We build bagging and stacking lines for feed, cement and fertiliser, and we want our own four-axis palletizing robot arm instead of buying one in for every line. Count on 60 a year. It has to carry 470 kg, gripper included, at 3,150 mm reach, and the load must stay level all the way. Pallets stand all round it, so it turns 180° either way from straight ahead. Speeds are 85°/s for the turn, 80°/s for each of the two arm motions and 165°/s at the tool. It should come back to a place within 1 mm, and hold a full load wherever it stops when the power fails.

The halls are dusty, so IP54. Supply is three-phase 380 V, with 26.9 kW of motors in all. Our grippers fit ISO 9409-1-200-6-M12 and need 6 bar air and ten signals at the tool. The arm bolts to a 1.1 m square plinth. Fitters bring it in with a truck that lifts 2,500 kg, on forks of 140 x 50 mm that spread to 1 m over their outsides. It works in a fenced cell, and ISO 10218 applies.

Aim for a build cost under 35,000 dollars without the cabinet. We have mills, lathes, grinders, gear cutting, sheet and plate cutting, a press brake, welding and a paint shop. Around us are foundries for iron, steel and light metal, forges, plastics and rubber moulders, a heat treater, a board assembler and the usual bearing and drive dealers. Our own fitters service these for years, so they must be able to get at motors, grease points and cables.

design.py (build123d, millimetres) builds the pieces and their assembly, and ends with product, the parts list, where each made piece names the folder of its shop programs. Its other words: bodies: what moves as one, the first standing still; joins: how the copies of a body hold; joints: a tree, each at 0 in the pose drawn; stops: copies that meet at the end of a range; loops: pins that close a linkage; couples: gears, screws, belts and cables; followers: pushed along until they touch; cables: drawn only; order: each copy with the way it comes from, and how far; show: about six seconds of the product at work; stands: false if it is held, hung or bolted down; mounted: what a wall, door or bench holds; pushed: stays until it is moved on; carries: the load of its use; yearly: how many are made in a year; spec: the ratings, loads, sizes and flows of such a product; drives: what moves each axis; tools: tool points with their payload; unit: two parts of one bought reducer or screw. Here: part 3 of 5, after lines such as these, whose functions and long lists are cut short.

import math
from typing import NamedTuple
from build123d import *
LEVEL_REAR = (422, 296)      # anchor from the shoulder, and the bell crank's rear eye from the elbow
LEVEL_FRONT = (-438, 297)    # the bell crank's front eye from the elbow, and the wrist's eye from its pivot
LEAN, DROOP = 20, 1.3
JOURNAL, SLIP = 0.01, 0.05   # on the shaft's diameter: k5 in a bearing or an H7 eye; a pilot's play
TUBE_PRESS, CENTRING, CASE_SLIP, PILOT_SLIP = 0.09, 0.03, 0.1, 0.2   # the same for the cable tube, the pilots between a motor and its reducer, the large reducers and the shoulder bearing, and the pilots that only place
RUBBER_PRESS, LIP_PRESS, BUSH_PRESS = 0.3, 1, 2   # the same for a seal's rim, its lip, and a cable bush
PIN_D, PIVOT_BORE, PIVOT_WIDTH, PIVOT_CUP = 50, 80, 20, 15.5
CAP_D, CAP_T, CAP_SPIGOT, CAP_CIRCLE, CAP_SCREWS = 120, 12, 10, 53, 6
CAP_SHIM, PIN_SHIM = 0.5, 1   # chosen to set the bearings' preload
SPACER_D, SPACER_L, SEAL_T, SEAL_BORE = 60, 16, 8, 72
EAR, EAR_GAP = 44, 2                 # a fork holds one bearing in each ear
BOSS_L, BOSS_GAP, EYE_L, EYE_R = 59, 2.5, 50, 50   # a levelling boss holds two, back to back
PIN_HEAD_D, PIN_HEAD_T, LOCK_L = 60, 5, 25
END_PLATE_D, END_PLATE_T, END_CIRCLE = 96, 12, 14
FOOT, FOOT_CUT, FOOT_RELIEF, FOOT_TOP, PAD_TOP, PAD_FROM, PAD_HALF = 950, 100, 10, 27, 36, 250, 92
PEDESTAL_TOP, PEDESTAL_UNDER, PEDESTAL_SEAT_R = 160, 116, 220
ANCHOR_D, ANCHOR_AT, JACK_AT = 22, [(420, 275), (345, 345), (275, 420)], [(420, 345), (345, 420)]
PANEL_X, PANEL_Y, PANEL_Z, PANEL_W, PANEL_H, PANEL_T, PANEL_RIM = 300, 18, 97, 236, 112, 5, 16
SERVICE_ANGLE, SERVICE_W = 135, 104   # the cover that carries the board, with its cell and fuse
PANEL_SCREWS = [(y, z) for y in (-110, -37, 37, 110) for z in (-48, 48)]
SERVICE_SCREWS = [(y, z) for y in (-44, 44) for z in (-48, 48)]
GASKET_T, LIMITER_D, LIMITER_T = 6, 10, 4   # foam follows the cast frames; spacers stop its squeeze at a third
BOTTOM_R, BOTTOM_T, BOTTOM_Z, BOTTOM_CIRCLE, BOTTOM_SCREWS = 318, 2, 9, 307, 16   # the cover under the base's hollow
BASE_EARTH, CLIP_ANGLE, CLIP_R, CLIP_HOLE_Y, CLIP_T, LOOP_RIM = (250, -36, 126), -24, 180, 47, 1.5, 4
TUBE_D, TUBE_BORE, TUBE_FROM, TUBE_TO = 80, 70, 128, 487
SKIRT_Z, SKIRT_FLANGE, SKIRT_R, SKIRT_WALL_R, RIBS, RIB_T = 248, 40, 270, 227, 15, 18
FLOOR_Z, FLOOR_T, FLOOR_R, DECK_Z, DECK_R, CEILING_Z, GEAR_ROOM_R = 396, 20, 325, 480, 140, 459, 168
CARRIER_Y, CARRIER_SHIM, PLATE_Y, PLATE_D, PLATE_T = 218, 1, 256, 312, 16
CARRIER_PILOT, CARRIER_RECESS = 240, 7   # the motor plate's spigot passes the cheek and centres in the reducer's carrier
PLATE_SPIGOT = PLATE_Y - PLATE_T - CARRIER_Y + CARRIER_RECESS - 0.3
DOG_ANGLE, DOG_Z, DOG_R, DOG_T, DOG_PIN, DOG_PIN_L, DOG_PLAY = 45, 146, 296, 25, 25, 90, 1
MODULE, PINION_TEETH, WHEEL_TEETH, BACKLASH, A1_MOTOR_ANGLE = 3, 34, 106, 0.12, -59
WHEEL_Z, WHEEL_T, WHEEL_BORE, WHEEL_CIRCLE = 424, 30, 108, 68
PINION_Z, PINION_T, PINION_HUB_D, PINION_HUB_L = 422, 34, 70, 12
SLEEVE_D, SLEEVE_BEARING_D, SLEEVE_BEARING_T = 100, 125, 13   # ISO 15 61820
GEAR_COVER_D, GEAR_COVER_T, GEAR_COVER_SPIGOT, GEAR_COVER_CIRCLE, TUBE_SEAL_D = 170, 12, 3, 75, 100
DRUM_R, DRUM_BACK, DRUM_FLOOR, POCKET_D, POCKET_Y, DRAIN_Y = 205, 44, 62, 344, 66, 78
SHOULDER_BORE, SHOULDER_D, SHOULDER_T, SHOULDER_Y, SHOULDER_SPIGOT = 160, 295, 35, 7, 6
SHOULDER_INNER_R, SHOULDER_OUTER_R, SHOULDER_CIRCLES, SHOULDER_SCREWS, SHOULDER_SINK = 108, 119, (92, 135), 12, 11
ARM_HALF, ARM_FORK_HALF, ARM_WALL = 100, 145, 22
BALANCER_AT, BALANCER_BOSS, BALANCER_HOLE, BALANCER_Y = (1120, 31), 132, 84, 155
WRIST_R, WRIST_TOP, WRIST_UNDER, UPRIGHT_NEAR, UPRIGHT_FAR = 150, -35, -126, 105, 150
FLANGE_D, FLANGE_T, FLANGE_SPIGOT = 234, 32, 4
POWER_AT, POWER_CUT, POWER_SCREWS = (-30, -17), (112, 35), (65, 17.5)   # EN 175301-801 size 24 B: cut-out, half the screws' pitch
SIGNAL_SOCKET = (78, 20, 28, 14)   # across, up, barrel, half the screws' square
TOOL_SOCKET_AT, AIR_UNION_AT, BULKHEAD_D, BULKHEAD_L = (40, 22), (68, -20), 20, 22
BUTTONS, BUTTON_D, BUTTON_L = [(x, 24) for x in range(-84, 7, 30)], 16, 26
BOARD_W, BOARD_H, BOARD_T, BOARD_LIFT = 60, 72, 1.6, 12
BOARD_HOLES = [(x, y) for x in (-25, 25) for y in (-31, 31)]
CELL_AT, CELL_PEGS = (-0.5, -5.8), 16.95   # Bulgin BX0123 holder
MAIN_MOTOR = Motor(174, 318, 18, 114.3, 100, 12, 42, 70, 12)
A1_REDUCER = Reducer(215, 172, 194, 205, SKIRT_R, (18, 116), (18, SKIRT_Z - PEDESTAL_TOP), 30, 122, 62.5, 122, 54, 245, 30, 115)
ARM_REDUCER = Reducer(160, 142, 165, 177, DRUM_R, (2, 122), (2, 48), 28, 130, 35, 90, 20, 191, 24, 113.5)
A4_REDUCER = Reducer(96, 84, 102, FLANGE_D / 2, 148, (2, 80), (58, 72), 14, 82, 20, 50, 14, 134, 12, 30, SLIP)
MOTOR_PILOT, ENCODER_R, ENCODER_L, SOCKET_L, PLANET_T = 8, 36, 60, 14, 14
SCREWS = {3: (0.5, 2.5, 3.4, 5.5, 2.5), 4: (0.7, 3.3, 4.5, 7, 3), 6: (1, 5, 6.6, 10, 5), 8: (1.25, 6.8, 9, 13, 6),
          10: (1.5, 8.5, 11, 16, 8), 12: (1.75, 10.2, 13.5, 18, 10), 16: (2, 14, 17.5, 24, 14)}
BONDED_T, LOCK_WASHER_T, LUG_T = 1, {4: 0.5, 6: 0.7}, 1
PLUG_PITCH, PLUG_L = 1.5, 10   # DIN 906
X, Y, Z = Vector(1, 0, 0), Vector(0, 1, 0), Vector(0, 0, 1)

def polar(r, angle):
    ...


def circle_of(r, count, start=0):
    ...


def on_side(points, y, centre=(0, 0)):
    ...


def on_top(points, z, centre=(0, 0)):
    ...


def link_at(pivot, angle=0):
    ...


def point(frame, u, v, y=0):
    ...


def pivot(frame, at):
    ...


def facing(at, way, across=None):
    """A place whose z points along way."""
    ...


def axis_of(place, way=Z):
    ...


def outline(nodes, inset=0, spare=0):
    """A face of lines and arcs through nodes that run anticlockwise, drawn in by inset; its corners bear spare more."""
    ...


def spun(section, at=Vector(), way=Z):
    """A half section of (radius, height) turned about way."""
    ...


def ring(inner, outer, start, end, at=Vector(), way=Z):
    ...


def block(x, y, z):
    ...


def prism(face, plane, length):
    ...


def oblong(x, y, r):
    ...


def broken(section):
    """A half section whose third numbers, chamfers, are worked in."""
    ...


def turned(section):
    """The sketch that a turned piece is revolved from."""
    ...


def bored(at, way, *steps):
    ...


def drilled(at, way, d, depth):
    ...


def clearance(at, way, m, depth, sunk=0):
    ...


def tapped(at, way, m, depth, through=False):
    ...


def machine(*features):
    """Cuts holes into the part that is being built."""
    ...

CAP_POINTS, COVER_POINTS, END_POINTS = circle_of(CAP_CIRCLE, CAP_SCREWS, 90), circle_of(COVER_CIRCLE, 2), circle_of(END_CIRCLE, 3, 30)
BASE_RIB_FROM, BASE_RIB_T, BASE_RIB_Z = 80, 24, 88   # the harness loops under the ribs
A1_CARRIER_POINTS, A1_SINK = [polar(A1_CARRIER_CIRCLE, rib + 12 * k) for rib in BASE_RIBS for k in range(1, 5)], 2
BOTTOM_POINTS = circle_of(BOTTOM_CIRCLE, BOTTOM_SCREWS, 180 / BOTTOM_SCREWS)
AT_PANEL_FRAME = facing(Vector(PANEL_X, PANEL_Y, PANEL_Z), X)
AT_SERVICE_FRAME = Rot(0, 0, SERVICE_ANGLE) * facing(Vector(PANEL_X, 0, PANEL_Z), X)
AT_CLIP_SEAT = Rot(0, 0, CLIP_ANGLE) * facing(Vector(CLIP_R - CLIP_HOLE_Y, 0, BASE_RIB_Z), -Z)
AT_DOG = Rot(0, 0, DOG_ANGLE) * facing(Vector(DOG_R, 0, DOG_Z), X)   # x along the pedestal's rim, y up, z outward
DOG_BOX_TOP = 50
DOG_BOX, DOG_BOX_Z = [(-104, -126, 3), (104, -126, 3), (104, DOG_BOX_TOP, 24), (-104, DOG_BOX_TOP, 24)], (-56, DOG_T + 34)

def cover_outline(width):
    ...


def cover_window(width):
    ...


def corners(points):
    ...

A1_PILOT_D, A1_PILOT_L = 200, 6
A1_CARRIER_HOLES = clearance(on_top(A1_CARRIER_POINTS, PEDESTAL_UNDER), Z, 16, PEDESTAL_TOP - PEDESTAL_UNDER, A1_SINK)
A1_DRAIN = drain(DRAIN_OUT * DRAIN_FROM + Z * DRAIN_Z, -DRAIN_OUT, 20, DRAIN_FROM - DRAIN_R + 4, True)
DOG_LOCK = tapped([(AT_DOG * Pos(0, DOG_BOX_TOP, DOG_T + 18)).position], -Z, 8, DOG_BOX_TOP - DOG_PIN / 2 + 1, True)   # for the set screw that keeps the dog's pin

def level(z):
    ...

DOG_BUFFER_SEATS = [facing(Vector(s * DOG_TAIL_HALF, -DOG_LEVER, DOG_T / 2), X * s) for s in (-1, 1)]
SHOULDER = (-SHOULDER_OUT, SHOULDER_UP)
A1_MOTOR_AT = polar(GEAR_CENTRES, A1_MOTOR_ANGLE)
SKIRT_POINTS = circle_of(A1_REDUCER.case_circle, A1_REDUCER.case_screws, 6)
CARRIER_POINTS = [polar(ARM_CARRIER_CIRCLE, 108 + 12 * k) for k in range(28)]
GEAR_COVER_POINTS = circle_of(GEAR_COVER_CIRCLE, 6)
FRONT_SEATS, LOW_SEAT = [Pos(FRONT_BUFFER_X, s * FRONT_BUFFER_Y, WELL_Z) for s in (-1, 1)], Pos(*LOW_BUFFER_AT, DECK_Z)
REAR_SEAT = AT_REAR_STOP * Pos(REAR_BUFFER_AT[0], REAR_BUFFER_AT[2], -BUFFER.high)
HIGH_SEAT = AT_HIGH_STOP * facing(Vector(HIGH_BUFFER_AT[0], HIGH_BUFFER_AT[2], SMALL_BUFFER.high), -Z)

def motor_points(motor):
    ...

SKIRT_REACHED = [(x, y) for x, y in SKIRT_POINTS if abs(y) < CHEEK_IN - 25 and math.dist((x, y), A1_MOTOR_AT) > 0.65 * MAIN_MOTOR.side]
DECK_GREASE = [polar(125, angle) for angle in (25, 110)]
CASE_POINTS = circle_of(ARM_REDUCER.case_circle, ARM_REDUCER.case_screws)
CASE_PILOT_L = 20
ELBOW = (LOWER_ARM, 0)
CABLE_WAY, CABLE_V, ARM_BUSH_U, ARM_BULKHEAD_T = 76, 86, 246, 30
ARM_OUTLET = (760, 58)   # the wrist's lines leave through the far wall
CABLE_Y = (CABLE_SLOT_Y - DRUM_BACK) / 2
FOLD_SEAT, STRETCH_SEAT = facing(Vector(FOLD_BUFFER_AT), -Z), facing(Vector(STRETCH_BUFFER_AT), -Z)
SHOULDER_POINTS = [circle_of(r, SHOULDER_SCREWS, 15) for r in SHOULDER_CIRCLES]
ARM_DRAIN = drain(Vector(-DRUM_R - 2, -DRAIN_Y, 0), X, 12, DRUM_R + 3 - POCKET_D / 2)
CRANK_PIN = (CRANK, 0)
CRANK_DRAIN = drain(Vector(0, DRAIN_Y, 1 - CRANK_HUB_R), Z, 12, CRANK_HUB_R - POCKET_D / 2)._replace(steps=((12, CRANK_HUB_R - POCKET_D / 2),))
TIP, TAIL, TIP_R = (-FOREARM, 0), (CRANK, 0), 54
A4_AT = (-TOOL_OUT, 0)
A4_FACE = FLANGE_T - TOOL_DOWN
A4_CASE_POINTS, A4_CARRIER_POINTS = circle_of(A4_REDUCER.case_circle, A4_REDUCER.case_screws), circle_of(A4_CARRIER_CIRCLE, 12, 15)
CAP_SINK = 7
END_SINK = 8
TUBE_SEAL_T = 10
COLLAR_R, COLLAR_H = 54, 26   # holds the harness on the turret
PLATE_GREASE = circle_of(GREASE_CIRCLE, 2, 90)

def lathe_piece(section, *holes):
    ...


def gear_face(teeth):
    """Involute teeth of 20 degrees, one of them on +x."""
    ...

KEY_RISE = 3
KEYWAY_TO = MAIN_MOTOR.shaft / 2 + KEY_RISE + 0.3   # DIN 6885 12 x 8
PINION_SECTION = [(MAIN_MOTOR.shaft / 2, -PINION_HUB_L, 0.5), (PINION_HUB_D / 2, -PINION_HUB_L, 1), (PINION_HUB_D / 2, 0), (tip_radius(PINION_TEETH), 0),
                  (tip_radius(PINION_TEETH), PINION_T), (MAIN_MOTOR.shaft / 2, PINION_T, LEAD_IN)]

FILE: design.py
PINION_SET_SCREW = tapped([Vector(-PINION_HUB_D / 2, 0, -PINION_HUB_L / 2)], X, 6, (PINION_HUB_D - MAIN_MOTOR.shaft) / 2 + 1, True)

WHEEL_POINTS, WHEEL_SINK = circle_of(WHEEL_CIRCLE, 8), 11
WHEEL_SEAT = bored([Z * WHEEL_T], -Z, (WHEEL_BORE, WHEEL_T))
WHEEL_HOLES = clearance(on_top(WHEEL_POINTS, WHEEL_T), -Z, 10, WHEEL_T, WHEEL_SINK)


def make_a1_pinion():
    with BuildPart() as pinion:
        extrude(gear_face(PINION_TEETH), PINION_T, dir=Z)
        add(ring(0, PINION_HUB_D / 2, -PINION_HUB_L, 0))
        add(Solid.revolve(turned(PINION_SECTION), 360, Axis.Z) + ring(PINION_HUB_D / 2 + 2, 80, 0, PINION_T), mode=Mode.INTERSECT)
        add(block((0, KEYWAY_TO), (-MAIN_MOTOR.key / 2, MAIN_MOTOR.key / 2), (-PINION_HUB_L, PINION_T)), mode=Mode.SUBTRACT)
        machine(PINION_SET_SCREW)
    return pinion.part


def make_a1_wheel():
    with BuildPart() as wheel:
        extrude(gear_face(WHEEL_TEETH), WHEEL_T, dir=Z)
        machine(WHEEL_SEAT, WHEEL_HOLES)
    return wheel.part


# ================================================================ connector panel and board; x across, y up, z outward
def socket_points(at, half):
    return [(at[0] + x, at[1] + y) for x, y in corners([half])]


EARTH_AT = (95, -30)
POWER_POINTS, SIGNAL_POINTS = socket_points(POWER_AT, POWER_SCREWS), socket_points(SIGNAL_SOCKET, (SIGNAL_SOCKET[3], SIGNAL_SOCKET[3]))
POWER_OPENING = oblong(*((middle - size / 2, middle + size / 2) for middle, size in zip(POWER_AT, POWER_CUT)), 2)
PANEL_CUTS = [*((at, SCREWS[6][2]) for at in PANEL_SCREWS), (SIGNAL_SOCKET[:2], SIGNAL_SOCKET[2] + 1), *((at, BULKHEAD_D + 0.5) for at in (TOOL_SOCKET_AT, AIR_UNION_AT)),
              *((at, BUTTON_D + 0.3) for at in BUTTONS)]
PANEL_HOLES = [tapped(on_top(SIGNAL_POINTS, PANEL_T), -Z, 3, PANEL_T, True), tapped(on_top([EARTH_AT, *POWER_POINTS], PANEL_T), -Z, 4, PANEL_T, True)]
SERVICE_HOLES = clearance(on_top(BOARD_HOLES, PANEL_T), -Z, 3, PANEL_T)


def make_connector_panel():
    with BuildPart() as panel:
        with BuildSketch():
            add(outline(cover_outline(PANEL_W)))
            add(outline(POWER_OPENING), mode=Mode.SUBTRACT)
            for at, d in PANEL_CUTS:
                with Locations(at):
                    Circle(d / 2, mode=Mode.SUBTRACT)
        extrude(amount=PANEL_T)
        machine(*PANEL_HOLES)
    return panel.part


def make_service_cover():
    with BuildPart() as cover:
        with BuildSketch():
            add(outline(cover_outline(SERVICE_W)))
            with Locations(*SERVICE_SCREWS):
                Circle(SCREWS[6][2] / 2, mode=Mode.SUBTRACT)
        extrude(amount=PANEL_T)
        machine(SERVICE_HOLES)
    return cover.part


def cover_gasket(width, screws):
    with BuildPart() as gasket:
        with BuildSketch():
            add(outline(cover_outline(width)))
            add(outline(cover_window(width)), mode=Mode.SUBTRACT)
            with Locations(*screws):
                Circle(LIMITER_D / 2, mode=Mode.SUBTRACT)
        extrude(amount=GASKET_T)
    return gasket.part


def make_panel_gasket():
    return cover_gasket(PANEL_W, PANEL_SCREWS)


def make_service_gasket():
    return cover_gasket(SERVICE_W, SERVICE_SCREWS)


def make_brake_board():
    with BuildPart() as board:
        with BuildSketch():
            Rectangle(BOARD_W, BOARD_H)
            with Locations(*BOARD_HOLES, *((CELL_AT[0], CELL_AT[1] + side * CELL_PEGS / 2) for side in (-1, 1))):
                Circle(1.6, mode=Mode.SUBTRACT)
        extrude(amount=BOARD_T)
    return board.part


# ================================================================ bought: motors, standing on their flange, the shaft toward -z
def motor_room(m):
    """Radius of the stator, and where stator, brake and rear bearing lie."""
    return m.side * 0.42, (40, round(0.68 * m.length)), (round(0.72 * m.length), round(0.88 * m.length)), m.length - 26


def socket_at(m):
    return Vector(0, -m.side / 2 - SOCKET_L, m.length - 32)


ENCODER_SOCKET = Vector(0, -ENCODER_R - 8, ENCODER_L - 22)
POWER_PITCH, SIGNAL_PITCH = 1.5, 0.75   # M40; IEC 61076-2-106
POWER_THREAD, SIGNAL_THREAD, THREAD_L, MOTOR_BEARING = 40, 16, 8, (22.5, 42.5, 19)
MOTOR_SHOULDER = 26
PLUG_WAY = 30   # straight back, until a plug's pins and key are free


def make_motor_housing(m):
    half, groove, (bore, _, brake, rear) = m.side / 2, m.side * 0.315, motor_room(m)
    with BuildPart() as housing:
        with BuildSketch():
            Rectangle(m.side, m.side)
        extrude(amount=m.length)
        fillet(housing.faces().sort_by(Axis.Z)[-1].edges(), MOTOR_SHOULDER)
        with BuildSketch() as section:
            Rectangle(m.side, m.side)
            chamfer(section.vertices(), m.side / 18)
        extrude(amount=m.length, mode=Mode.INTERSECT)
        with BuildSketch(level(m.flange)):
            with Locations(*corners([(groove + 30, groove + 30)])):
                RectangleRounded(60, 60, 14)
        extrude(amount=m.length, mode=Mode.SUBTRACT)
        for seam in (0.33, 0.84):   # between end shields and stator pack
            with BuildSketch(level(round(seam * m.length))):
                Rectangle(m.side + 2, m.side + 2)
                Rectangle(m.side - 1.6, m.side - 1.6, mode=Mode.SUBTRACT)
            extrude(amount=1.2, mode=Mode.SUBTRACT)
        for x, y in corners([(groove - 8, groove - 8)]):   # heads of the tie bolts
            add([ring(4.5, 5.5, m.length - 7, m.length, Vector(x, y)), Pos(x, y, m.length - 4) * hexagon(5, 4)], mode=Mode.SUBTRACT)
        pilot = (m.spigot - CENTRING) / 2
        add(spun(broken([(0, -MOTOR_PILOT), (pilot, -MOTOR_PILOT, 0.8), (pilot, -6), (pilot - 1.55, -6), (pilot - 1.55, -3.3), (pilot, -3.3), (pilot, 0), (0, 0)])))
        add([ring(0, POWER_THREAD / 2 + 1.5, -SOCKET_L - 8, 0, socket_at(m), -Y), ring(0, POWER_THREAD / 2, 0, THREAD_L, socket_at(m), -Y)])
        eye_at = Vector(half - 16, -groove + 22, m.length)
        add([ring(0, 8, -10, 7, eye_at), Solid.make_torus(13, 4, Plane(eye_at + Z * 21, z_dir=Y))])
        inner, outer, width = MOTOR_BEARING
        add(spun([(0, -MOTOR_PILOT), (inner + 0.5, -MOTOR_PILOT), (inner + 0.5, 6), (outer, 6), (outer, 6 + width), (bore, 6 + width), (bore, brake[1]), (outer, brake[1]),
                  (outer, rear + width), (12, rear + width), (12, m.length), (0, m.length)]), mode=Mode.SUBTRACT)
        machine(clearance(on_top(motor_points(m), 0), Z, m.screw, m.flange))
    return housing.part


def make_motor_stator(m):
    bore, stator = motor_room(m)[:2]
    return ring(bore * 0.6 + 0.8, bore, *stator)


def make_motor_brake(m):
    bore, _, brake, _ = motor_room(m)
    return ring(MOTOR_BEARING[0] + 6, bore, *brake)


def shaft_tap(m):
    return tapped([Z * -m.shaft_l], Z, 10, 23)


def make_motor_rotor(m):
    bore, stator, _, rear = motor_room(m)
    journal, core, end = MOTOR_BEARING[0] - 0.02, bore * 0.6, rear + MOTOR_BEARING[2] - 1
    with BuildPart() as rotor:
        revolve(turned([(0, -m.shaft_l), (m.shaft / 2, -m.shaft_l, 1), (m.shaft / 2, -MOTOR_PILOT), (journal, -MOTOR_PILOT), (journal, 25), (journal + 4, 25), (journal + 4, stator[0]), (core, stator[0]),
                        (core, stator[1]), (journal + 4, stator[1]), (journal + 4, rear), (journal, rear), (journal, end), (6, end), (6, m.length + 24), (0, m.length + 24)]), Axis.Z)
        add(block((0, m.shaft / 2 + KEY_RISE), (0.02 - m.key / 2, m.key / 2 - 0.02), (4 - m.shaft_l, -MOTOR_PILOT - 10)))
        machine(shaft_tap(m))
    return rotor.part


def make_encoder():
    with BuildPart() as encoder:
        revolve(turned([(0, 26), (6.2, 26), (6.2, 0), (ENCODER_R + 7, 0), (ENCODER_R + 7, 5), (ENCODER_R, 12), (ENCODER_R - 1, ENCODER_L, 3), (0, ENCODER_L)]), Axis.Z)
        add([ring(0, 2.8, 5, 13, Vector(*at)) for at in circle_of(ENCODER_R + 3.8, 4, 45)])   # heads of the cap's screws
        add([ring(0, 11, -14, 0, ENCODER_SOCKET, -Y), ring(0, SIGNAL_THREAD / 2, 0, THREAD_L, ENCODER_SOCKET, -Y)])
    return encoder.part


def plug_sizes(thread):
    """Radius of the shell, height of the outlet, and how far it stands out along x."""
    return thread / 2 + 4, thread + 2, thread + 4


def make_plug(thread):
    r, high, out = plug_sizes(thread)
    with BuildPart() as plug:
        revolve(turned([(0, THREAD_L + 1), (thread / 2, THREAD_L + 1), (thread / 2, 0), (r, 0), (r, high + r - 3, 3), (0, high + r - 3)]), Axis.Z)
        add(ring(0, r - 5, 0, out, Z * high, X))
    return plug.part


def make_o_ring(bore, cord):
    return Solid.make_torus((bore + cord) / 2, cord / 2)


# ================================================================ bought: cycloidal reducers, standing on the carrier's output face; teeth not drawn
INPUT_GRIP = 21   # under the head of the screw that holds the input gear on the motor's shaft
ECCENTRIC, LIP_SEAL, POSTS, CRANKS = 2, (8, 10), (60, 180, 300), (0, 120, 240)


def reducer_levels(g):
    """Width of a main bearing, and where the two discs begin and end."""
    width = g.height // 6
    return width, g.lip + width + 2, g.height - width - 10


def reducer_ring_z(g):
    return g.flange_z[1] + 2.5


def post(g, angle, start, end, grow=0):
    face = Plane.XZ * Face(Wire.make_polygon([(g.hole + 14 - grow, start), (g.seat - 5 + grow, start), (g.seat - 5 + grow, end), (g.hole + 14 - grow, end)]))
    return Solid.revolve(face, 44 + 2 * grow, Axis.Z).rotate(Axis.Z, angle - 22 - grow)


def make_reducer_case(g, holes):
    _, low, high = reducer_levels(g)
    spigot, groove, mouth = g.case - g.slip / 2, reducer_ring_z(g), g.carrier + LIP_SEAL[0]
    below = [(g.case, g.case_z[0], 1), (g.case, g.flange_z[0])] if g.flange_z[0] > g.case_z[0] else []
    with BuildPart() as case:
        revolve(turned([(mouth, g.case_z[0]), *below, (g.flange, g.flange_z[0], 1), (g.flange, g.flange_z[1], 1), (spigot, g.flange_z[1]), (spigot, groove), (spigot - 1.55, groove),
                        (spigot - 1.55, groove + 2.7), (spigot, groove + 2.7), (spigot, min(g.flange_z[1] + CASE_PILOT_L, g.case_z[1]), 1),
                        *([(spigot - 7, g.flange_z[1] + CASE_PILOT_L), (spigot - 7, g.case_z[1])] if g.case_z[1] > g.flange_z[1] + CASE_PILOT_L else []),
                        (g.bearing, g.case_z[1]), (g.bearing, high + 2), (g.bearing - 6, high + 2), (g.bearing - 6, low - 2), (g.bearing, low - 2), (g.bearing, g.lip + 1), (mouth, g.lip + 1)]), Axis.Z)
        machine(holes)
    return case.part


def make_reducer_end_cover(g):
    """The pressed cover of the spur stage, which turns with the case; grease passes by six holes to the drum's drain."""
    r, inside = g.bearing + 1, g.height + PLANET_T + 3.5
    return lathe_piece([(0, inside), (r, inside, 4), (r, g.case_z[1]), (r + 2.5, g.case_z[1]), (r + 2.5, inside + 2.5, 5.5), (0, inside + 2.5)], drilled(on_top(circle_of(g.bearing - 14, 6), inside), Z, 12, 2.5))


FACE_CORD, FACE_SQUEEZED, FACE_GROOVE = 4, 3.1, 5.2   # the O-ring in a carrier's output face


def face_seal_z(g):
    """The middle of that O-ring: on the arms it lies in the floor of the recess, and meets the motor plate."""
    return FACE_SQUEEZED / 2 - (PLATE_Y - PLATE_T - PLATE_SPIGOT - CARRIER_Y if g is ARM_REDUCER else 0)


def make_reducer_carrier(g, holes, foot):
    width, low, high = reducer_levels(g)
    with BuildPart() as carrier:
        revolve(turned([*foot, (g.carrier, 0, 1), (g.carrier, g.lip), (g.seat, g.lip), (g.seat, low - 1), (g.hole, low - 1)]), Axis.Z)
        add([post(g, angle, low - 1, high + 1) for angle in POSTS])
        add(spun([(g.hole, high + 1), (g.seat, high + 1), (g.seat, high + 2 + width), (g.seat + 5, high + 2 + width), (g.seat + 5, g.height), (g.hole, g.height)]))
        add([ring(0, g.crank / 5, low - 7, g.height, Vector(*polar(g.crank, a))) for a in CRANKS], mode=Mode.SUBTRACT)
        add(ring(g.face_seal - FACE_GROOVE / 2, g.face_seal + FACE_GROOVE / 2, -A1_PILOT_L - 1, face_seal_z(g) + FACE_SQUEEZED / 2), mode=Mode.SUBTRACT)
        machine(holes)
    return carrier.part


def make_reducer_bearing(g):
    width, middle = reducer_levels(g)[0], (g.seat + g.bearing) / 2
    with BuildPart() as bearing:
        revolve(turned([(g.seat, 0), (middle - 3, 0), (middle - 3, 2), (middle + 3, 2), (middle + 3, 1.2), (g.bearing - 0.03, 1.2), (g.bearing - 0.03, width - 0.03), (middle + 3, width - 0.03),
                        (middle + 3, width - 2), (middle - 3, width - 2), (middle - 3, width), (g.seat, width)]), Axis.Z)
    return bearing.part


def disc_t(g):
    return (reducer_levels(g)[2] - reducer_levels(g)[1]) / 2


def make_reducer_disc(g):
    with BuildPart() as disc:
        add(ring(g.hole + 4, g.bearing - 6.5 - ECCENTRIC, 0.2, disc_t(g) - 0.2))
        add([post(g, angle, 0, disc_t(g), 5) for angle in POSTS] + [ring(0, g.crank / 4, 0, disc_t(g), Vector(*polar(g.crank, a))) for a in CRANKS], mode=Mode.SUBTRACT)
    return disc.part


def make_reducer_crankshaft(g):
    low = reducer_levels(g)[1]
    with BuildPart() as shaft:
        add(ring(0, g.crank / 5, low - 7, g.height + 2))
        add([ring(0, g.crank / 4, low + k * disc_t(g), low + (k + 1) * disc_t(g), X * (ECCENTRIC * (1 - 2 * k))) for k in (0, 1)])
        add(ring(0, g.crank - g.sun - 0.3, g.height + 2, g.height + 2 + PLANET_T))
    return shaft.part


def make_input_gear(g, m, mouth, way):
    """The sun on its stem, with a keyed socket that opens at mouth; the motor's shaft comes in along way."""
    floor, sun = mouth + way * (m.shaft_l - MOTOR_PILOT - 3), (g.height + 2, g.height + 2 + PLANET_T)
    with BuildPart() as gear:
        add(ring(0, m.shaft / 2 + 9, *sorted((mouth, floor + 4 * way))))
        add(ring(0, g.sun, min(floor, sun[0]), max(floor, sun[1])))
        add([ring(0, m.shaft / 2 + 0.01, *sorted((mouth, floor))), block((0, m.shaft / 2 + KEY_RISE + 0.3), (-m.key / 2, m.key / 2), (mouth, floor))], mode=Mode.SUBTRACT)
        grip = abs(sun[way > 0] - floor)
        machine(clearance([Z * sun[way > 0]], Z * -way, 10, grip, grip - INPUT_GRIP))
    return gear.part


SLEEVE_FLANGE = WHEEL_Z - PEDESTAL_TOP
SLEEVE_TAPS = tapped(on_top(WHEEL_POINTS, SLEEVE_FLANGE), -Z, 10, 16, True)
SLEEVE_BEARING_Z = DECK_Z - GEAR_COVER_SPIGOT - SLEEVE_BEARING_T


def make_a1_input_sleeve():
    g, r, pilot, shoulder = A1_REDUCER, SLEEVE_D / 2, (WHEEL_BORE - SLIP) / 2, SLEEVE_BEARING_Z - PEDESTAL_TOP
    with BuildPart() as sleeve:
        revolve(turned([(TUBE_D / 2 + 2, g.height - 16), (g.hole - 0.05, g.height - 16), (g.hole - 0.05, g.height - 3), (g.sun, g.height - 3), (g.sun, SLEEVE_FLANGE - 16), (WHEEL_CIRCLE + 12, SLEEVE_FLANGE - 16),
                        (WHEEL_CIRCLE + 12, SLEEVE_FLANGE), (pilot, SLEEVE_FLANGE), (pilot, shoulder, 0.5), (r + 0.01, shoulder), (r + 0.01, shoulder + SLEEVE_BEARING_T, 0.5), (TUBE_D / 2 + 2, shoulder + SLEEVE_BEARING_T)]), Axis.Z)
        machine(SLEEVE_TAPS)
    return sleeve.part


A1_CASE_TAPS = tapped(on_top(SKIRT_POINTS, A1_REDUCER.flange_z[1]), -Z, 12, 26)
A1_CARRIER_TAPS = tapped(on_top(A1_CARRIER_POINTS, 0), Z, 16, 27)._replace(steps=((16, 27),), blind=False)
A1_FOOT = [(A1_REDUCER.hole, 0), (A1_PILOT_D / 2 - 13, 0), (A1_PILOT_D / 2 - 13, -A1_PILOT_L), ((A1_PILOT_D - PILOT_SLIP) / 2, -A1_PILOT_L, 1), ((A1_PILOT_D - PILOT_SLIP) / 2, 0)]
ARM_FOOT = [(ARM_REDUCER.hole, CARRIER_RECESS, 0.5), (CARRIER_PILOT / 2, CARRIER_RECESS), (CARRIER_PILOT / 2, 0, 0.5)]
A4_FOOT, CASE_SINK = [(A4_REDUCER.hole, 0, 0.5)], 13
ARM_CASE_HOLES = clearance(on_top(CASE_POINTS, ARM_REDUCER.flange_z[0]), Z, 12, ARM_REDUCER.flange_z[1] - ARM_REDUCER.flange_z[0], CASE_SINK)
ARM_CARRIER_TAPS = tapped(on_top(CARRIER_POINTS, 0), Z, 16, 26)._replace(steps=((16, 26),), blind=False)
A4_CASE_HOLES = clearance(on_top(A4_CASE_POINTS, A4_REDUCER.flange_z[0]), Z, 10, A4_REDUCER.flange_z[1] - A4_REDUCER.flange_z[0])
A4_CARRIER_TAPS = tapped(on_top(A4_CARRIER_POINTS, 0), Z, 10, 19)._replace(steps=((10, 19),), blind=False)


# ================================================================ bought: small parts
def make_cone(bore, outside, width, cup):
    """Inner ring and rollers of a tapered-roller bearing, its wide face on z = 0."""
    r, race = bore / 2, outside / 2 - 0.03
    return lathe_piece([(r, 0, 0.8), (r + 7, 0), (r + 7, 2), (race - 4.3, width - cup), (race - 7.8, width - 1), (r + 4, width - 1), (r + 4, width), (r, width, 0.5)])


def make_cup(outside, width, cup):
    r = outside / 2
    return lathe_piece([(r - 4.3, width - cup), (r, width - cup, 0.4), (r, width, 0.8), (r - 8, width)])


def make_ball_ring(seat, land, race):
    """A ring of the sleeve's bearing; the balls are drawn as one ridge on the inner ring."""
    width, ball = SLEEVE_BEARING_T, 3 + 0.03 * (seat > land)
    return lathe_piece([(seat, 0), (land, 0), (land, width / 2 - ball), (race, width / 2 - ball), (race, width / 2 + ball), (land, width / 2 + ball), (land, width), (seat, width)])


SHOULDER_RING_TAPS = tapped(on_top(SHOULDER_POINTS[0], SHOULDER_T), -Z, 10, SHOULDER_T, True)


def make_shoulder_inner_ring():
    """The rollers are drawn as one ridge on this ring."""
    r, middle = SHOULDER_INNER_R, SHOULDER_T / 2
    return lathe_piece([(SHOULDER_BORE / 2, 0, 1), (r, 0), (r, middle - 11.97), (r + 11.97, middle), (r, middle + 11.97), (r, SHOULDER_T), (SHOULDER_BORE / 2, SHOULDER_T, 1)], SHOULDER_RING_TAPS)


def make_shoulder_outer_ring():
    r, middle, rim = SHOULDER_INNER_R + 0.5, SHOULDER_T / 2, (SHOULDER_D - CASE_SLIP) / 2
    seal = [(SHOULDER_OUTER_R, 0), (SHOULDER_OUTER_R, 1), (r, 1), (r, middle - 11.5)]
    return lathe_piece([(rim, 0, 1), (rim, SHOULDER_T, 1), *((x, SHOULDER_T - z) for x, z in seal), (r + 11.5, middle), *seal[::-1]],
                       clearance(on_top(SHOULDER_POINTS[1], SHOULDER_T), -Z, 10, SHOULDER_T, SHOULDER_SINK))


def make_lip_seal(bore, outside, width):
    """Rim and lip are drawn as moulded."""
    r, rim = (bore - LIP_PRESS) / 2, (outside + RUBBER_PRESS) / 2
    return lathe_piece([(r + 1.5, 0), (rim, 0, 0.4), (rim, width, 0.4), (rim - 1.5, width), (rim - 1.5, 2), (r + 2.5, 2), (r + 2.5, width - 1), (r, width - 2.5)])


def make_reducer_seal(g):
    return make_lip_seal(2 * g.carrier - LIP_PRESS, 2 * (g.carrier + LIP_SEAL[0]), LIP_SEAL[1])


def make_reducer_o_ring(g):
    return make_o_ring(2 * g.case - g.slip - 3.1, 2)


def make_screw(m, length):
    head, key = SCREWS[m][3:]
    with BuildPart() as screw:
        revolve(turned([(0, -length), (m / 2, -length, min(0.6, 0.12 * m)), (m / 2, 0), (head / 2, 0), (head / 2, m, m / 12), (0, m)]), Axis.Z)
        with BuildSketch(level(m)):
            RegularPolygon(key / 2, 6, major_radius=False)
        extrude(amount=-0.55 * m, mode=Mode.SUBTRACT)
    return screw.part


def make_button_screw(m, length):
    with BuildPart() as screw:
        revolve(turned([(0, -length), (m / 2, -length, 0.6), (m / 2, 0), (0.875 * m, 0), (0.875 * m, 0.08 * m), (0.79 * m, 0.22 * m), (0.35 * m, 0.55 * m), (0, 0.55 * m)]), Axis.Z)
    return screw.part


def make_set_screw(m, length):
    return lathe_piece([(0, -length), (m / 2, -length, 0.6), (m / 2, 0), (m / 4, 0), (m / 4, -0.6 * m), (0, -0.6 * m)])


def make_dowel(d, length):
    """Ground to m6."""
    return lathe_piece([(0, 0), (d / 2 + 0.007, 0, d / 10), (d / 2 + 0.007, length, d / 10), (0, length)])


def hexagon(flats, length):
    return prism(Face(Wire.make_polygon(circle_of(flats / math.sqrt(3), 6))), level(0), length)


def make_grease_nipple():
    with BuildPart() as nipple:
        add(hexagon(10, 4))
        revolve(turned([(1, -7), (4, -7, 0.6), (4, 0), (2.4, 4), (2.4, 8), (3.3, 10), (2.2, 13), (1, 13)]), Axis.Z)
    return nipple.part


def make_breather():
    """Its ball and spring aren't drawn"""
    with BuildPart() as valve:
        add(hexagon(13, 6))
        revolve(turned([(0, -8), (4, -8, 0.6), (4, 0), (6, 0), (6, 14, 1.5), (0, 14)]), Axis.Z)
    return valve.part


def make_buffer(b):
    return lathe_piece([(0, -b.stud_l), (b.stud / 2, -b.stud_l, 0.6), (b.stud / 2, 0), (b.d / 2, 0), (b.d / 2, b.high, 2), (0, b.high)])


def make_drain_plug(m):
    with BuildPart() as plug:
        revolve(turned([(0, -PLUG_L), (m / 2, -PLUG_L, 0.6), (m / 2, 0), (0, 0)]), Axis.Z)
        add(Pos(0, 0, -5) * hexagon(m / 2, 5), mode=Mode.SUBTRACT)
    return plug.part


def make_nut(m):
    """ISO 4035."""
    with BuildPart() as nut:
        add(hexagon(1.5 * m, m / 2))
        add(ring(0, m / 2, 0, m / 2), mode=Mode.SUBTRACT)
    return nut.part


def make_bulkhead(mouth, deep):
    """A socket or union with a sealed flange on z = 0, and a thread that reaches through the wall."""
    r = BULKHEAD_D / 2
    return lathe_piece([(0, -BULKHEAD_L), (r, -BULKHEAD_L, 0.8), (r, 0), (r + 3.5, 0), (r + 3.5, 4, 0.5), (r, 4), (r, 18, 0.8), (mouth / 2, 18), (mouth / 2, 18 - deep), (0, 18 - deep)])


def make_brake_button():
    """Its face of 12 mm lies flush in the bezel: a finger presses it, a flat thing doesn't."""
    r = BUTTON_D / 2
    return lathe_piece([(0, -BUTTON_L), (r - 2, -BUTTON_L), (r - 2, 6 - BUTTON_L), (r, 6 - BUTTON_L, 0.5), (r, 0), (r + 2, 0), (r + 2, 1), (r - 1.5, 2), (6.2, 2), (6.2, 1), (6, 1), (6, 2), (0, 2)])


def make_standoff():
    with BuildPart() as standoff:
        add(hexagon(5.5, BOARD_LIFT))
        add(ring(0, 1.5, 0, BOARD_LIFT), mode=Mode.SUBTRACT)
    return standoff.part


LUG_L, LUG_BARREL, EARTH_D = {4: 14, 6: 16}, 6, 4   # DIN 46234 for 6 mm2


def make_cable_lug(m):
    with BuildPart() as lug:
        add([ring(m / 2 + 0.15, m / 2 + 2.5, 0, LUG_T), block((m / 2 + 1, LUG_L[m]), (-2, 2), (0, LUG_T)), ring(0, 2.9, LUG_L[m] - LUG_BARREL - 1, LUG_L[m], Z * 3, X)])
        add(ring(0, EARTH_D / 2, LUG_L[m] - LUG_BARREL, LUG_L[m], Z * 3, X), mode=Mode.SUBTRACT)
    return lug.part


POWER_D, SIGNAL_D, AIR_D, LEAD_D, BUNDLE_R, BUSH_L = 14, 8, 12, 1.6, 21, 16
LINE_D = {"power": POWER_D, "signal": SIGNAL_D, "air": AIR_D, "tool": SIGNAL_D}
SLOTS = {"A1": (315, 0), "A2": (225, 270), "A3": (90, 45), "A4": (180, 135)}   # where power and signal cable lie in the bundle
BUNDLE = {**{(axis, kind): polar(BUNDLE_R, angle) for axis, angles in SLOTS.items() for kind, angle in zip(LINE_D, angles)}, ("A4", "air"): (-5, 0), ("A4", "tool"): (7, 0)}
ROW = {"power": (21, 0), "signal": (7, 0), "air": (-6, 0), "tool": (-19, 0)}   # the wrist's lines, through the shoulder
QUAD = {"power": (9, 8), "signal": (9, -8), "air": (-9, -8), "tool": (-9, 8)}   # and along the arms


def make_cable_bush(hole, length, ways):
    """A rubber plug that grips each cable; it is slit to each way."""
    with BuildPart() as plug:
        revolve(turned([(0, -length / 2), ((hole + BUSH_PRESS) / 2, -length / 2, 2), ((hole + BUSH_PRESS) / 2, length / 2, 2), (0, length / 2)]), Axis.Z)
        add([ring(0, d / 2, -length, length, Vector(*at)) for at, d in ways], mode=Mode.SUBTRACT)
    return plug.part


def ways_of(layout):
    return [(at, LINE_D[kind]) for kind, at in layout.items()]


def make_loop_bush():
    """A rim on each side of the clip's band keeps it in."""
    with BuildPart() as insert:
        add(ring(0, TUBE_BORE / 2 + LOOP_RIM, -BUSH_L / 2 - LOOP_RIM, BUSH_L / 2 + LOOP_RIM))
        add(ring((TUBE_BORE + BUSH_PRESS) / 2, TUBE_BORE, -BUSH_L / 2, BUSH_L / 2), mode=Mode.SUBTRACT)
        add([ring(0, d / 2, -BUSH_L, BUSH_L, Vector(*at)) for at, d in ways_of(ROW)], mode=Mode.SUBTRACT)
    return insert.part


def make_harness_clip():
    r = TUBE_BORE / 2
    with BuildPart() as clip:
        add([ring(0, r + CLIP_T, -BUSH_L / 2, BUSH_L / 2), block((r - CLIP_T, r + CLIP_T), (1, CLIP_HOLE_Y + 9), (-BUSH_L / 2, BUSH_L / 2))])
        add(ring(0, r, -BUSH_L, BUSH_L), mode=Mode.SUBTRACT)
        machine(clearance([Vector(r + CLIP_T, CLIP_HOLE_Y, 0)], -X, 6, 2 * CLIP_T))
    return clip.part


def make_power_socket():
    with BuildPart() as body:
        with BuildSketch():
            RectangleRounded(2 * POWER_SCREWS[0] + 10, 2 * POWER_SCREWS[1] + 10, 5)
            with Locations(*corners([POWER_SCREWS])):
                Circle(SCREWS[4][2] / 2, mode=Mode.SUBTRACT)
        extrude(amount=4)
        with BuildSketch():
            RectangleRounded(POWER_CUT[0] + 8, POWER_CUT[1] + 8, 4)
        extrude(amount=28)
        with BuildSketch():
            RectangleRounded(POWER_CUT[0] - 1, POWER_CUT[1] - 1, 2)
        extrude(amount=-18)
        with BuildSketch(level(12)):
            RectangleRounded(*POWER_CUT, 2)
        extrude(amount=16, mode=Mode.SUBTRACT)
    return body.part


def make_socket(socket):
    r, half = socket[2] / 2, socket[3]
    with BuildPart() as body:
        with BuildSketch():
            RectangleRounded(2 * half + 8, 2 * half + 8, 3)
            with Locations(*corners([(half, half)])):
                Circle(SCREWS[3][2] / 2, mode=Mode.SUBTRACT)
        extrude(amount=3)
        add(ring(0, r, -18, 20))
        add([ring(0, r - 2.5, 6, 20), block((-1.5, 1.5), (0, r - 1), (6, 20))], mode=Mode.SUBTRACT)
    return body.part


# ================================================================ the robot, in the order in which it goes together
WORLD = Location()
AT_SHOULDER, AT_ARM, AT_CRANK = link_at(SHOULDER), link_at(SHOULDER, 90 - LEAN), link_at(SHOULDER, DROOP)
AT_FOREARM, AT_BELL = link_at(pivot(AT_ARM, ELBOW), DROOP), link_at(pivot(AT_ARM, ELBOW))
AT_PUSH, AT_REAR = link_at(pivot(AT_CRANK, CRANK_PIN), 90 - LEAN), link_at(pivot(AT_SHOULDER, LEVEL_REAR), 90 - LEAN)
AT_UPPER, AT_WRIST = link_at(pivot(AT_BELL, LEVEL_FRONT), DROOP), link_at(pivot(AT_FOREARM, TIP))
AT_PANEL, AT_SERVICE = (frame * Pos(0, 0, LIMITER_T) for frame in (AT_PANEL_FRAME, AT_SERVICE_FRAME))
AT_BOARD = AT_SERVICE * Pos(0, 0, -BOARD_LIFT - BOARD_T)
AT_A4 = AT_WRIST * Pos(*A4_AT, A4_FACE)
AT_FLANGE = AT_A4 * Pos(0, 0, -FLANGE_T) * Rot(0, 0, 90)
AT_PLATE = {s: facing(point(AT_SHOULDER, 0, 0, s * PLATE_Y), Y * s, X * -s) for s in (-1, 1)}
MESH = A1_MOTOR_ANGLE + 180   # the way from the pinion to the wheel
AT_MOTOR = {"A1": Pos(*A1_MOTOR_AT, DECK_Z) * Rot(0, 0, 90), "A2": AT_PLATE[-1], "A3": AT_PLATE[1], "A4": AT_WRIST * Pos(*A4_AT, WRIST_TOP)}

places, bodies, order, joins, plugs = {}, {"base": []}, [], [], {}


def copies(piece, body, *where):
    """Notes copies of a piece on a body, and gives their names."""
    names = [f"{piece}-{len(places.get(piece, [])) + k + 1}" for k in range(len(where))]
    places.setdefault(piece, []).extend(where)
    bodies.setdefault(body, []).extend(names)
    return names


def put(steps, names, way, travel):
    steps.append({"put": names, "from": list(way), "travel": travel})
    return names


def fit(steps, piece, body, place, travel, way=None):
    """One copy that comes in along its own z, unless another way is given."""
    return put(steps, copies(piece, body, place), axis_of(place) if way is None else way, travel)[0]


def screw_in(steps, m, length, body, frame, points, z, bright=False):
    """Socket screws whose heads bear at height z of frame."""
    piece = f"{'Inner screw' if bright else 'Screw'} M{m}x{length}"
    put(steps, copies(piece, body, *(frame * Pos(x, y, z) for x, y in points)), axis_of(frame), length + 2)
    return steps[-1]


def group(name, steps, *moves):
    order.extend([{"group": name, "steps": steps}, {"put": ["@" + name], "path": [list(m) for m in moves]}])


def press(*pair):
    joins.append([*pair, "press"])


def bearing(steps, size, place, inner, outer, way, travel=60):
    return put(steps, copies(f"{size} bearing cone", inner, place) + copies(f"{size} bearing cup", outer, place), way, travel)


def cap(steps, piece, points, body, face):
    if piece in ("Pivot cap", "Greasing cap"):
        fit(steps, "Cap shim", body, face * Pos(0, 0, -CAP_SPIGOT), 100)
    fit(steps, piece, body, face, 100)
    screw_in(steps, 6, 16, body, face, points, CAP_T - CAP_SINK)["travel"] = 100
    if piece == "Greasing cap":
        fit(steps, "Grease nipple", body, face * Pos(0, 0, CAP_T), 100)


def end_plate(body, face):
    place = face * Rot(0, 180, 0)
    fit(order, "End plate", body, place, 40)
    screw_in(order, 8, 20, body, place, END_POINTS, END_PLATE_T - END_SINK)
    return place * Pos(0, 0, END_PLATE_T)


def mouth(hole):
    return facing(hole.at[0], -hole.way, Z if abs(hole.way.Z) < 0.5 else X)


def plug_drain(steps, body, frame, hole):
    fit(steps, f"Drain plug M{hole.steps[0][0]}", body, frame * mouth(hole) * Pos(0, 0, -0.5), 15)


def buffer_on(steps, piece, body, seat):
    fit(steps, piece, body, seat, 16)


def bulkhead(steps, piece, body, face, wall, m=BULKHEAD_D):
    """A socket, union or button through a wall, with its nut behind."""
    fit(steps, piece, body, face, 30)
    fit(steps, f"Panel nut M{m}", body, face * Pos(0, 0, -wall) * Rot(180, 0, 0), 24)

def fork_pivot(frame, at, half, fork, fork_copy, link, link_frame, lock, pin):
    """A pin driven through the link and locked there, with a spacer, a seal, a bearing, a shim and a cap in each ear of the fork.
    Grease goes in at the far cap and along the pin, and spent grease leaves under the seals' lips, which point away from the bearings."""
    faces = [frame * facing(Vector(at[0], s * half, at[1]), Y * s) for s in (-1, 1)]
    fit(order, pin, link, faces[0] * Pos(0, 0, CAP_SPIGOT - 2 * half), 2 * half + 10)
    fit(order, "Pin set screw", link, link_frame * facing(lock.at[0] + lock.way * (lock.steps[0][1] - 1 - LOCK_L), -lock.way, Y), 160)
    for face, lid in zip(faces, ("Pivot cap", "Greasing cap")):
        fit(order, "Pivot spacer", link, face * Pos(0, 0, -EAR - EAR_GAP), 150)
        press(fit(order, "Ear seal", fork, face * Pos(0, 0, 1 - EAR + SEAL_T) * Rot(180, 0, 0), 150, axis_of(face)), fork_copy)
        bearing(order, "Pivot", face * Pos(0, 0, -CAP_SPIGOT - PIVOT_WIDTH), link, fork, axis_of(face), 150)
        cap(order, lid, CAP_POINTS, fork, face)


def boss_bearings(steps, face, body, boss_copy, link):
    """Two bearings back to back, their seal with its lip outward to let spent grease go, and the spacer that reaches the link."""
    out, middle = axis_of(face), CAP_SPIGOT + PIVOT_CUP
    press(fit(steps, "Boss seal", body, face * Pos(0, 0, 1 - BOSS_L + SEAL_T) * Rot(180, 0, 0), 20, -out), boss_copy)
    bearing(steps, "Pivot", face * Pos(0, 0, -middle - PIVOT_WIDTH), link, body, out)
    bearing(steps, "Pivot", face * Pos(0, 0, PIVOT_WIDTH - middle) * Rot(180, 0, 0), link, body, out)
    fit(steps, "Pivot spacer", link, face * Pos(0, 0, -BOSS_L - BOSS_GAP), 20, -out)


def boss_pin(face, body, link):
    """A headed pin through the bearings and the link's eye; its end plate is drawn down on a shim, and grease goes in there and along the pin."""
    end = face * Pos(0, 0, -BOSS_L - BOSS_GAP - EYE_L)
    fit(order, "Link pin", link, end * Pos(0, 0, PIN_SHIM), 120)
    fit(order, "Pin shim", link, end, 10, -axis_of(end))
    fit(order, "Grease nipple", link, end_plate(link, end), 10)
    cap(order, "Boss cap", CAP_POINTS, body, face)


def reducer(size, g, place, carrier, case, case_turn=0):
    """The parts of one reducer, but for its input."""
    width, low, high = reducer_levels(g)
    shell = place * Rot(0, 0, case_turn)
    return [*copies(f"{size} reducer case", case, shell), *copies(f"{size} reducer carrier", carrier, place),
            *copies(f"{size} reducer main bearing", carrier, place * Pos(0, 0, g.lip), place * Pos(0, 0, high + 2 + width) * Rot(180, 0, 0)),
            *copies(f"{size} reducer disc", carrier, place * Pos(ECCENTRIC, 0, low), place * Pos(-ECCENTRIC, 0, low + disc_t(g))),
            *copies(f"{size} reducer crankshaft", carrier, *(place * Pos(*polar(g.crank, a)) for a in CRANKS)),
            *copies(f"{size} reducer face O-ring", carrier, place * Pos(0, 0, face_seal_z(g))),
            *copies(f"{size} reducer seal", case, shell * Pos(0, 0, g.case_z[0])), *copies(f"{size} reducer O-ring", case, shell * Pos(0, 0, reducer_ring_z(g) + 1.35))]


def encoder_at(axis, m):
    return AT_MOTOR[axis] * Pos(0, 0, m.length) * Rot(0, 0, -90 * (axis == "A1"))


def motor(axis, size, m, body, rotor_turn=0):
    place = AT_MOTOR[axis]
    return [*(copies(f"{size} motor {part}", body, place)[0] for part in ("housing", "stator", "brake")), *copies(f"{size} motor rotor", f"{axis} rotor", place * Rot(0, 0, rotor_turn)),
            *copies(f"{size} motor bearing", body, place * Pos(0, 0, 6), place * Pos(0, 0, motor_room(m)[3])), *copies(f"{size} motor encoder", body, encoder_at(axis, m)),
            *copies(f"{size} motor O-ring", body, place * Pos(0, 0, -4.65))]


def geared_motor(axis, size, m, body, gear_size, gear_place):
    """A motor with its reducer's input gear keyed and screwed to the shaft."""
    steps, shaft_end = [{"put": motor(axis, size, m, body)}], AT_MOTOR[axis] * Pos(0, 0, -m.shaft_l) * Rot(180, 0, 0)
    fit(steps, f"{gear_size} reducer input gear", f"{axis} rotor", gear_place, m.shaft_l, axis_of(shaft_end))
    screw_in(steps, 10, 40, f"{axis} rotor", shaft_end, [(0, 0)], INPUT_GRIP, True)["travel"] = 130
    return steps


def finish_motor(steps, axis, m, body, outlets):
    screw_in(steps, m.screw, 35, body, AT_MOTOR[axis], motor_points(m), m.flange)["travel"] = m.length + 40
    for piece, thread, socket, outlet in zip(("Power plug", "Encoder plug"), (POWER_THREAD, SIGNAL_THREAD),
                                             (AT_MOTOR[axis] * Pos(socket_at(m)), encoder_at(axis, m) * Pos(ENCODER_SOCKET)), outlets):
        place = facing(socket.position, axis_of(socket, -Y), outlet)
        fit(steps, piece, body, place, PLUG_WAY)
        plugs[axis, piece] = ((place * Pos(plug_sizes(thread)[2], 0, plug_sizes(thread)[1])).position, outlet)


def nipples(steps, body, frame, points):
    put(steps, copies("Grease nipple", body, *(frame * Pos(x, y) for x, y in points)), axis_of(frame), 10)


def inlet_and_vent(steps, body, frame, points):
    """A nipple, and a screw that is taken out while the grease is changed."""
    nipples(steps, body, frame, points[:1])
    fit(steps, "Bonded washer M8", body, frame * Pos(points[1]), 10)
    screw_in(steps, 8, 12, body, frame, points[1:], BONDED_T)


def loop_clip(body, frame, at, heading, spacer=False):
    """A clip of the elbow's loop or the wrist's, screwed to the far side of a link; its bush grips the wrist's lines side by side."""
    seat = frame * Pos(at[0], BALANCER_Y, at[1]) * Rot(0, -heading, 0)
    place = seat * facing(Vector(0, TUBE_BORE / 2 + CLIP_T, CLIP_HOLE_Y), X, -Y)
    clip = copies("Harness clip", body, place)
    steps = [{"put": clip}]
    press(fit(steps, "Loop bush", body, place, 30), *clip)
    if spacer:
        fit(order, "Clip spacer", body, seat * facing(Vector(), -Y), 30, Y)
    group(f"{body} clip {len(places['Loop bush'])}", steps, Y * 90)
    screw_in(order, 6, 80 if spacer else 16, body, seat * facing(Vector(), Y), [(0, 0)], 2 * CLIP_T)
    return place


def close_frame(name, steps, gasket, place, screws):
    fit(order, gasket, "base", place * Pos(0, 0, (-GASKET_T - LIMITER_T) / 2), 20)
    put(order, copies("Gasket limiter", "base", *(place * Pos(x, y, -LIMITER_T) for x, y in screws)), axis_of(place), 10)
    group(name, steps, axis_of(place) * 60)
    screw_in(order, 6, 20, "base", place, screws, PANEL_T)


def earth_stud(steps, m, place):
    """A toothed washer, a cable lug and their screw; gives the place where the wire ends in the lug."""
    fit(steps, f"Lock washer M{m}", "base", place, 60)
    fit(steps, f"Cable lug M{m}", "base", place * Pos(0, 0, LOCK_WASHER_T[m]), 60)
    fit(steps, f"Earth stud M{m}", "base", place * Pos(0, 0, LOCK_WASHER_T[m] + LUG_T), 70)
    return place * Pos(LUG_L[m] - LUG_BARREL, 0, LOCK_WASHER_T[m] + 3)


# Every screw is set with anaerobic locking sealant, which also closes through holes and the machined faces of caps and covers; it isn't drawn
# base with A1's dog, connector panel, and service cover with the board
order.append({"put": copies("Base", "base", WORLD)})
screw_in(order, 16, 30, "base", WORLD, [(JACK_AT[0][0], -JACK_AT[0][1])], PAD_TOP)
plug_drain(order, "base", WORLD, A1_DRAIN)
fit(order, "Stop dog", "dog", AT_DOG, 160, Z)
press(fit(order, "Dog pin", "base", AT_DOG * Pos(0, 0, DOG_BOX_Z[1] - DOG_PIN_L + 1), DOG_PIN_L + 5), "Base-1")
fit(order, "Pin set screw", "base", Pos(DOG_LOCK.at[0] - Z * (DOG_BOX_TOP - DOG_PIN / 2 - LOCK_L)), DOG_BOX_TOP)
for seat in DOG_BUFFER_SEATS:
    order.append({"put": copies("Small buffer", "dog", AT_DOG * seat), "path": [list(axis_of(AT_DOG * seat) * 4), list(axis_of(AT_DOG) * 80)]})
panel = [{"put": copies("Connector panel", "base", AT_PANEL)}]
fit(panel, "Power socket", "base", AT_PANEL * Pos(*POWER_AT, PANEL_T), 30)
screw_in(panel, 4, 10, "base", AT_PANEL, POWER_POINTS, PANEL_T + 4, True)["travel"] = 40
fit(panel, "Signal socket", "base", AT_PANEL * Pos(*SIGNAL_SOCKET[:2], PANEL_T), 30)
screw_in(panel, 3, 8, "base", AT_PANEL, SIGNAL_POINTS, PANEL_T + 3, True)
for name, at, m in (("Tool socket", TOOL_SOCKET_AT, BULKHEAD_D), ("Air union", AIR_UNION_AT, BULKHEAD_D), *(("Brake button", at, BUTTON_D) for at in BUTTONS)):
    bulkhead(panel, name, "base", AT_PANEL * Pos(*at, PANEL_T), PANEL_T, m)
AT_EARTH = [earth_stud(panel, 4, AT_PANEL * Pos(*EARTH_AT) * Rot(0, 180, 90)), earth_stud(order, 6, facing(Vector(BASE_EARTH), X, -Y))]
service = [{"put": copies("Service cover", "base", AT_SERVICE)}]
put(service, copies("Standoff", "base", *(AT_BOARD * Pos(x, y, BOARD_T) for x, y in BOARD_HOLES)), axis_of(AT_BOARD, -Z), 15)
screw_in(service, 3, 10, "base", AT_BOARD, BOARD_HOLES, BOARD_T + BOARD_LIFT + PANEL_T, True)
fit(service, "Brake board", "base", AT_BOARD, 20, axis_of(AT_BOARD, -Z))
screw_in(service, 3, 6, "base", AT_BOARD * Rot(180, 0, 0), BOARD_HOLES, 0, True)
close_frame("panel", panel, "Panel gasket", AT_PANEL, PANEL_SCREWS)
close_frame("service cover", service, "Service gasket", AT_SERVICE, SERVICE_SCREWS)

# A1: the reducer is screwed on from below, by 24 screws that hold 70 kN m by friction; then bottom cover, centre wheel and turret
press(fit(order, "Cable tube", "base", Pos(0, 0, TUBE_FROM), 50), "Base-1")
AT_A1 = Pos(0, 0, PEDESTAL_TOP)
WHEEL_TURN = Rot(0, 0, A1_MOTOR_ANGLE)
put(order, reducer("A1", A1_REDUCER, AT_A1, "base", "turret") + copies("A1 reducer input sleeve", "A1 input", AT_A1 * WHEEL_TURN), Z, 360)
put(order, copies("Inner screw M16x65", "base", *(facing(at + Z * A1_SINK, -Z) for at in A1_CARRIER_HOLES.at)), -Z, 200)
LOOP_Z = BASE_RIB_Z - TUBE_BORE / 2 - CLIP_T
AT_CLIP = Rot(0, 0, CLIP_ANGLE) * facing(Vector(CLIP_R, 0, LOOP_Z), -Y, Z)
AT_CLIP_BUSH = AT_CLIP * Rot(0, 0, 180)
clip = [{"put": copies("Harness clip", "base", AT_CLIP)}]
press(fit(clip, "Harness bush", "base", AT_CLIP_BUSH, 30), "Harness clip-1")
group("harness clip", clip, -Z * 125)
screw_in(order, 6, 16, "base", AT_CLIP_SEAT, [(0, 0)], 2 * CLIP_T)
fit(order, "Bottom cover", "base", Pos(0, 0, BOTTOM_Z - BOTTOM_T), 20, -Z)
put(order, copies("Cover screw", "base", *(facing(at, -Z) for at in on_top(BOTTOM_POINTS, BOTTOM_Z - BOTTOM_T))), -Z, 20)
fit(order, "A1 wheel", "A1 input", Pos(0, 0, WHEEL_Z) * WHEEL_TURN, 90)
screw_in(order, 10, 35, "A1 input", Pos(0, 0, WHEEL_Z) * WHEEL_TURN, WHEEL_POINTS, WHEEL_T - WHEEL_SINK, True)
fit(order, "Turret", "turret", WORLD, 280)
for x, y in SKIRT_POINTS:
    way_in = [[0, 0, 220]] if (x, y) in SKIRT_REACHED else [[0, 0, 64], list(Vector(x, y).normalized() * 40)]
    order.append({"put": copies("Screw M12x60", "turret", Pos(x, y, SKIRT_Z + SKIRT_FLANGE)), "path": way_in})
AT_SLEEVE_BEARING = Pos(0, 0, SLEEVE_BEARING_Z)
put(order, copies("Sleeve bearing inner ring", "A1 input", AT_SLEEVE_BEARING) + copies("Sleeve bearing outer ring", "turret", AT_SLEEVE_BEARING), Z, 50)
press("Sleeve bearing inner ring-1", "A1 reducer input sleeve-1")
cover = [{"put": copies("Gear cover", "turret", Pos(0, 0, DECK_Z))}]
press(fit(cover, "Tube seal", "turret", Pos(0, 0, DECK_Z + TUBE_SEAL_T - 1) * Rot(180, 0, 0), 20), "Gear cover-1")
COLLAR_Z = DECK_Z + COLLAR_H - BUSH_L / 2
press(fit(cover, "Harness bush", "turret", Pos(0, 0, COLLAR_Z), 30), "Gear cover-1")
group("gear cover", cover, Z * 30)
screw_in(order, 6, 16, "turret", Pos(0, 0, DECK_Z), GEAR_COVER_POINTS, GEAR_COVER_T - CAP_SINK)
# A1's grease stands up to the wheel's teeth and leaves little air, which a valve lets go as it warms
nipples(order, "turret", Pos(0, 0, DECK_Z), DECK_GREASE[:1])
fit(order, "Bonded washer M8", "turret", Pos(*DECK_GREASE[1], DECK_Z), 10)
fit(order, "Breather valve", "turret", Pos(*DECK_GREASE[1], DECK_Z + BONDED_T), 10)
for seat in (*FRONT_SEATS, LOW_SEAT, REAR_SEAT):
    buffer_on(order, "Buffer", "turret", seat)

# A2 and A3: lower arm, shoulder bearing, crank and both reducers are joined on the bench, and go down between the cheeks as one
steps = [{"put": copies("Lower arm", "lower arm", AT_ARM)}]
AT_ARM_BUSH = AT_ARM * facing(Vector(ARM_BUSH_U, CABLE_Y, CABLE_V), X, Z)
steps.append({"put": copies("Arm cable bush", "lower arm", AT_ARM_BUSH), "path": [list(axis_of(AT_ARM, X) * 78), [0, -CABLE_Y, 0], list(axis_of(AT_ARM) * 220)]})
press("Arm cable bush-1", "Lower arm-1")
AT_ARM_OUTLET = AT_ARM * facing(*on_side([ARM_OUTLET], ARM_HALF - ARM_WALL / 2), Y)
press(fit(steps, "Arm cable bush", "lower arm", AT_ARM_OUTLET, 50), "Lower arm-1")
buffer_on(steps, "Small buffer", "lower arm", AT_ARM * FOLD_SEAT)
buffer_on(steps, "Buffer", "lower arm", AT_ARM * STRETCH_SEAT)
AT_OUTER_RING, AT_INNER_RING = (frame * facing(Y * SHOULDER_Y, Y) for frame in (AT_ARM, AT_CRANK))
put(steps, copies("Shoulder bearing outer ring", "lower arm", AT_OUTER_RING) + copies("Shoulder bearing inner ring", "crank", AT_INNER_RING), Y, 120)
screw_in(steps, 10, 40, "lower arm", AT_OUTER_RING, SHOULDER_POINTS[1], SHOULDER_T - SHOULDER_SINK, True)
fit(steps, "Crank", "crank", AT_CRANK, 220, Y)
screw_in(steps, 10, 35, "crank", AT_INNER_RING, SHOULDER_POINTS[0], DRUM_FLOOR - SHOULDER_SINK - SHOULDER_Y, True)["travel"] = 170
SHOULDER_DRIVES = {"A3": (1, "crank", AT_CRANK, DROOP, CRANK_DRAIN), "A2": (-1, "lower arm", AT_ARM, 90 - LEAN, ARM_DRAIN)}
AT_CARRIER = {side: facing(point(AT_SHOULDER, 0, 0, side * CARRIER_Y), Y * -side, X * side) for side in (-1, 1)}
for side, body, frame, angle, hole in SHOULDER_DRIVES.values():
    case = AT_CARRIER[side] * Rot(0, 0, side * angle)
    plug_drain(steps, body, frame, hole)
    put(steps, reducer("Arm", ARM_REDUCER, AT_CARRIER[side], "turret", body, side * angle) + copies("Arm reducer end cover", body, case), Y * side, 170)
    screw_in(steps, 12, 55, body, case * Rot(180, 0, 0), CASE_POINTS, -ARM_REDUCER.flange_z[0] - CASE_SINK, True)
FROM_ABOVE = on_side([polar(1, 132)], 0)[0]
group("shoulder", steps, FROM_ABOVE * 1100)
buffer_on(order, "Small buffer", "turret", HIGH_SEAT)
for axis, (side, *_) in SHOULDER_DRIVES.items():
    fit(order, "Carrier shim", "turret", AT_PLATE[side] * Pos(0, 0, CARRIER_Y - PLATE_Y), 500, FROM_ABOVE)
    fit(order, "Motor plate", "turret", AT_PLATE[side], 100)
    screw_in(order, 16, 60, "turret", AT_PLATE[side], CARRIER_POINTS, 0)
    nipples(order, "turret", AT_PLATE[side], PLATE_GREASE)
    group(f"{axis} motor", geared_motor(axis, "Forearm" if axis == "A3" else "Main", MAIN_MOTOR, "turret", "Arm", AT_CARRIER[side] * Rot(0, 0, 180)), Y * side * 260)
    finish_motor(order, axis, MAIN_MOTOR, "turret", (Y * -side, X))
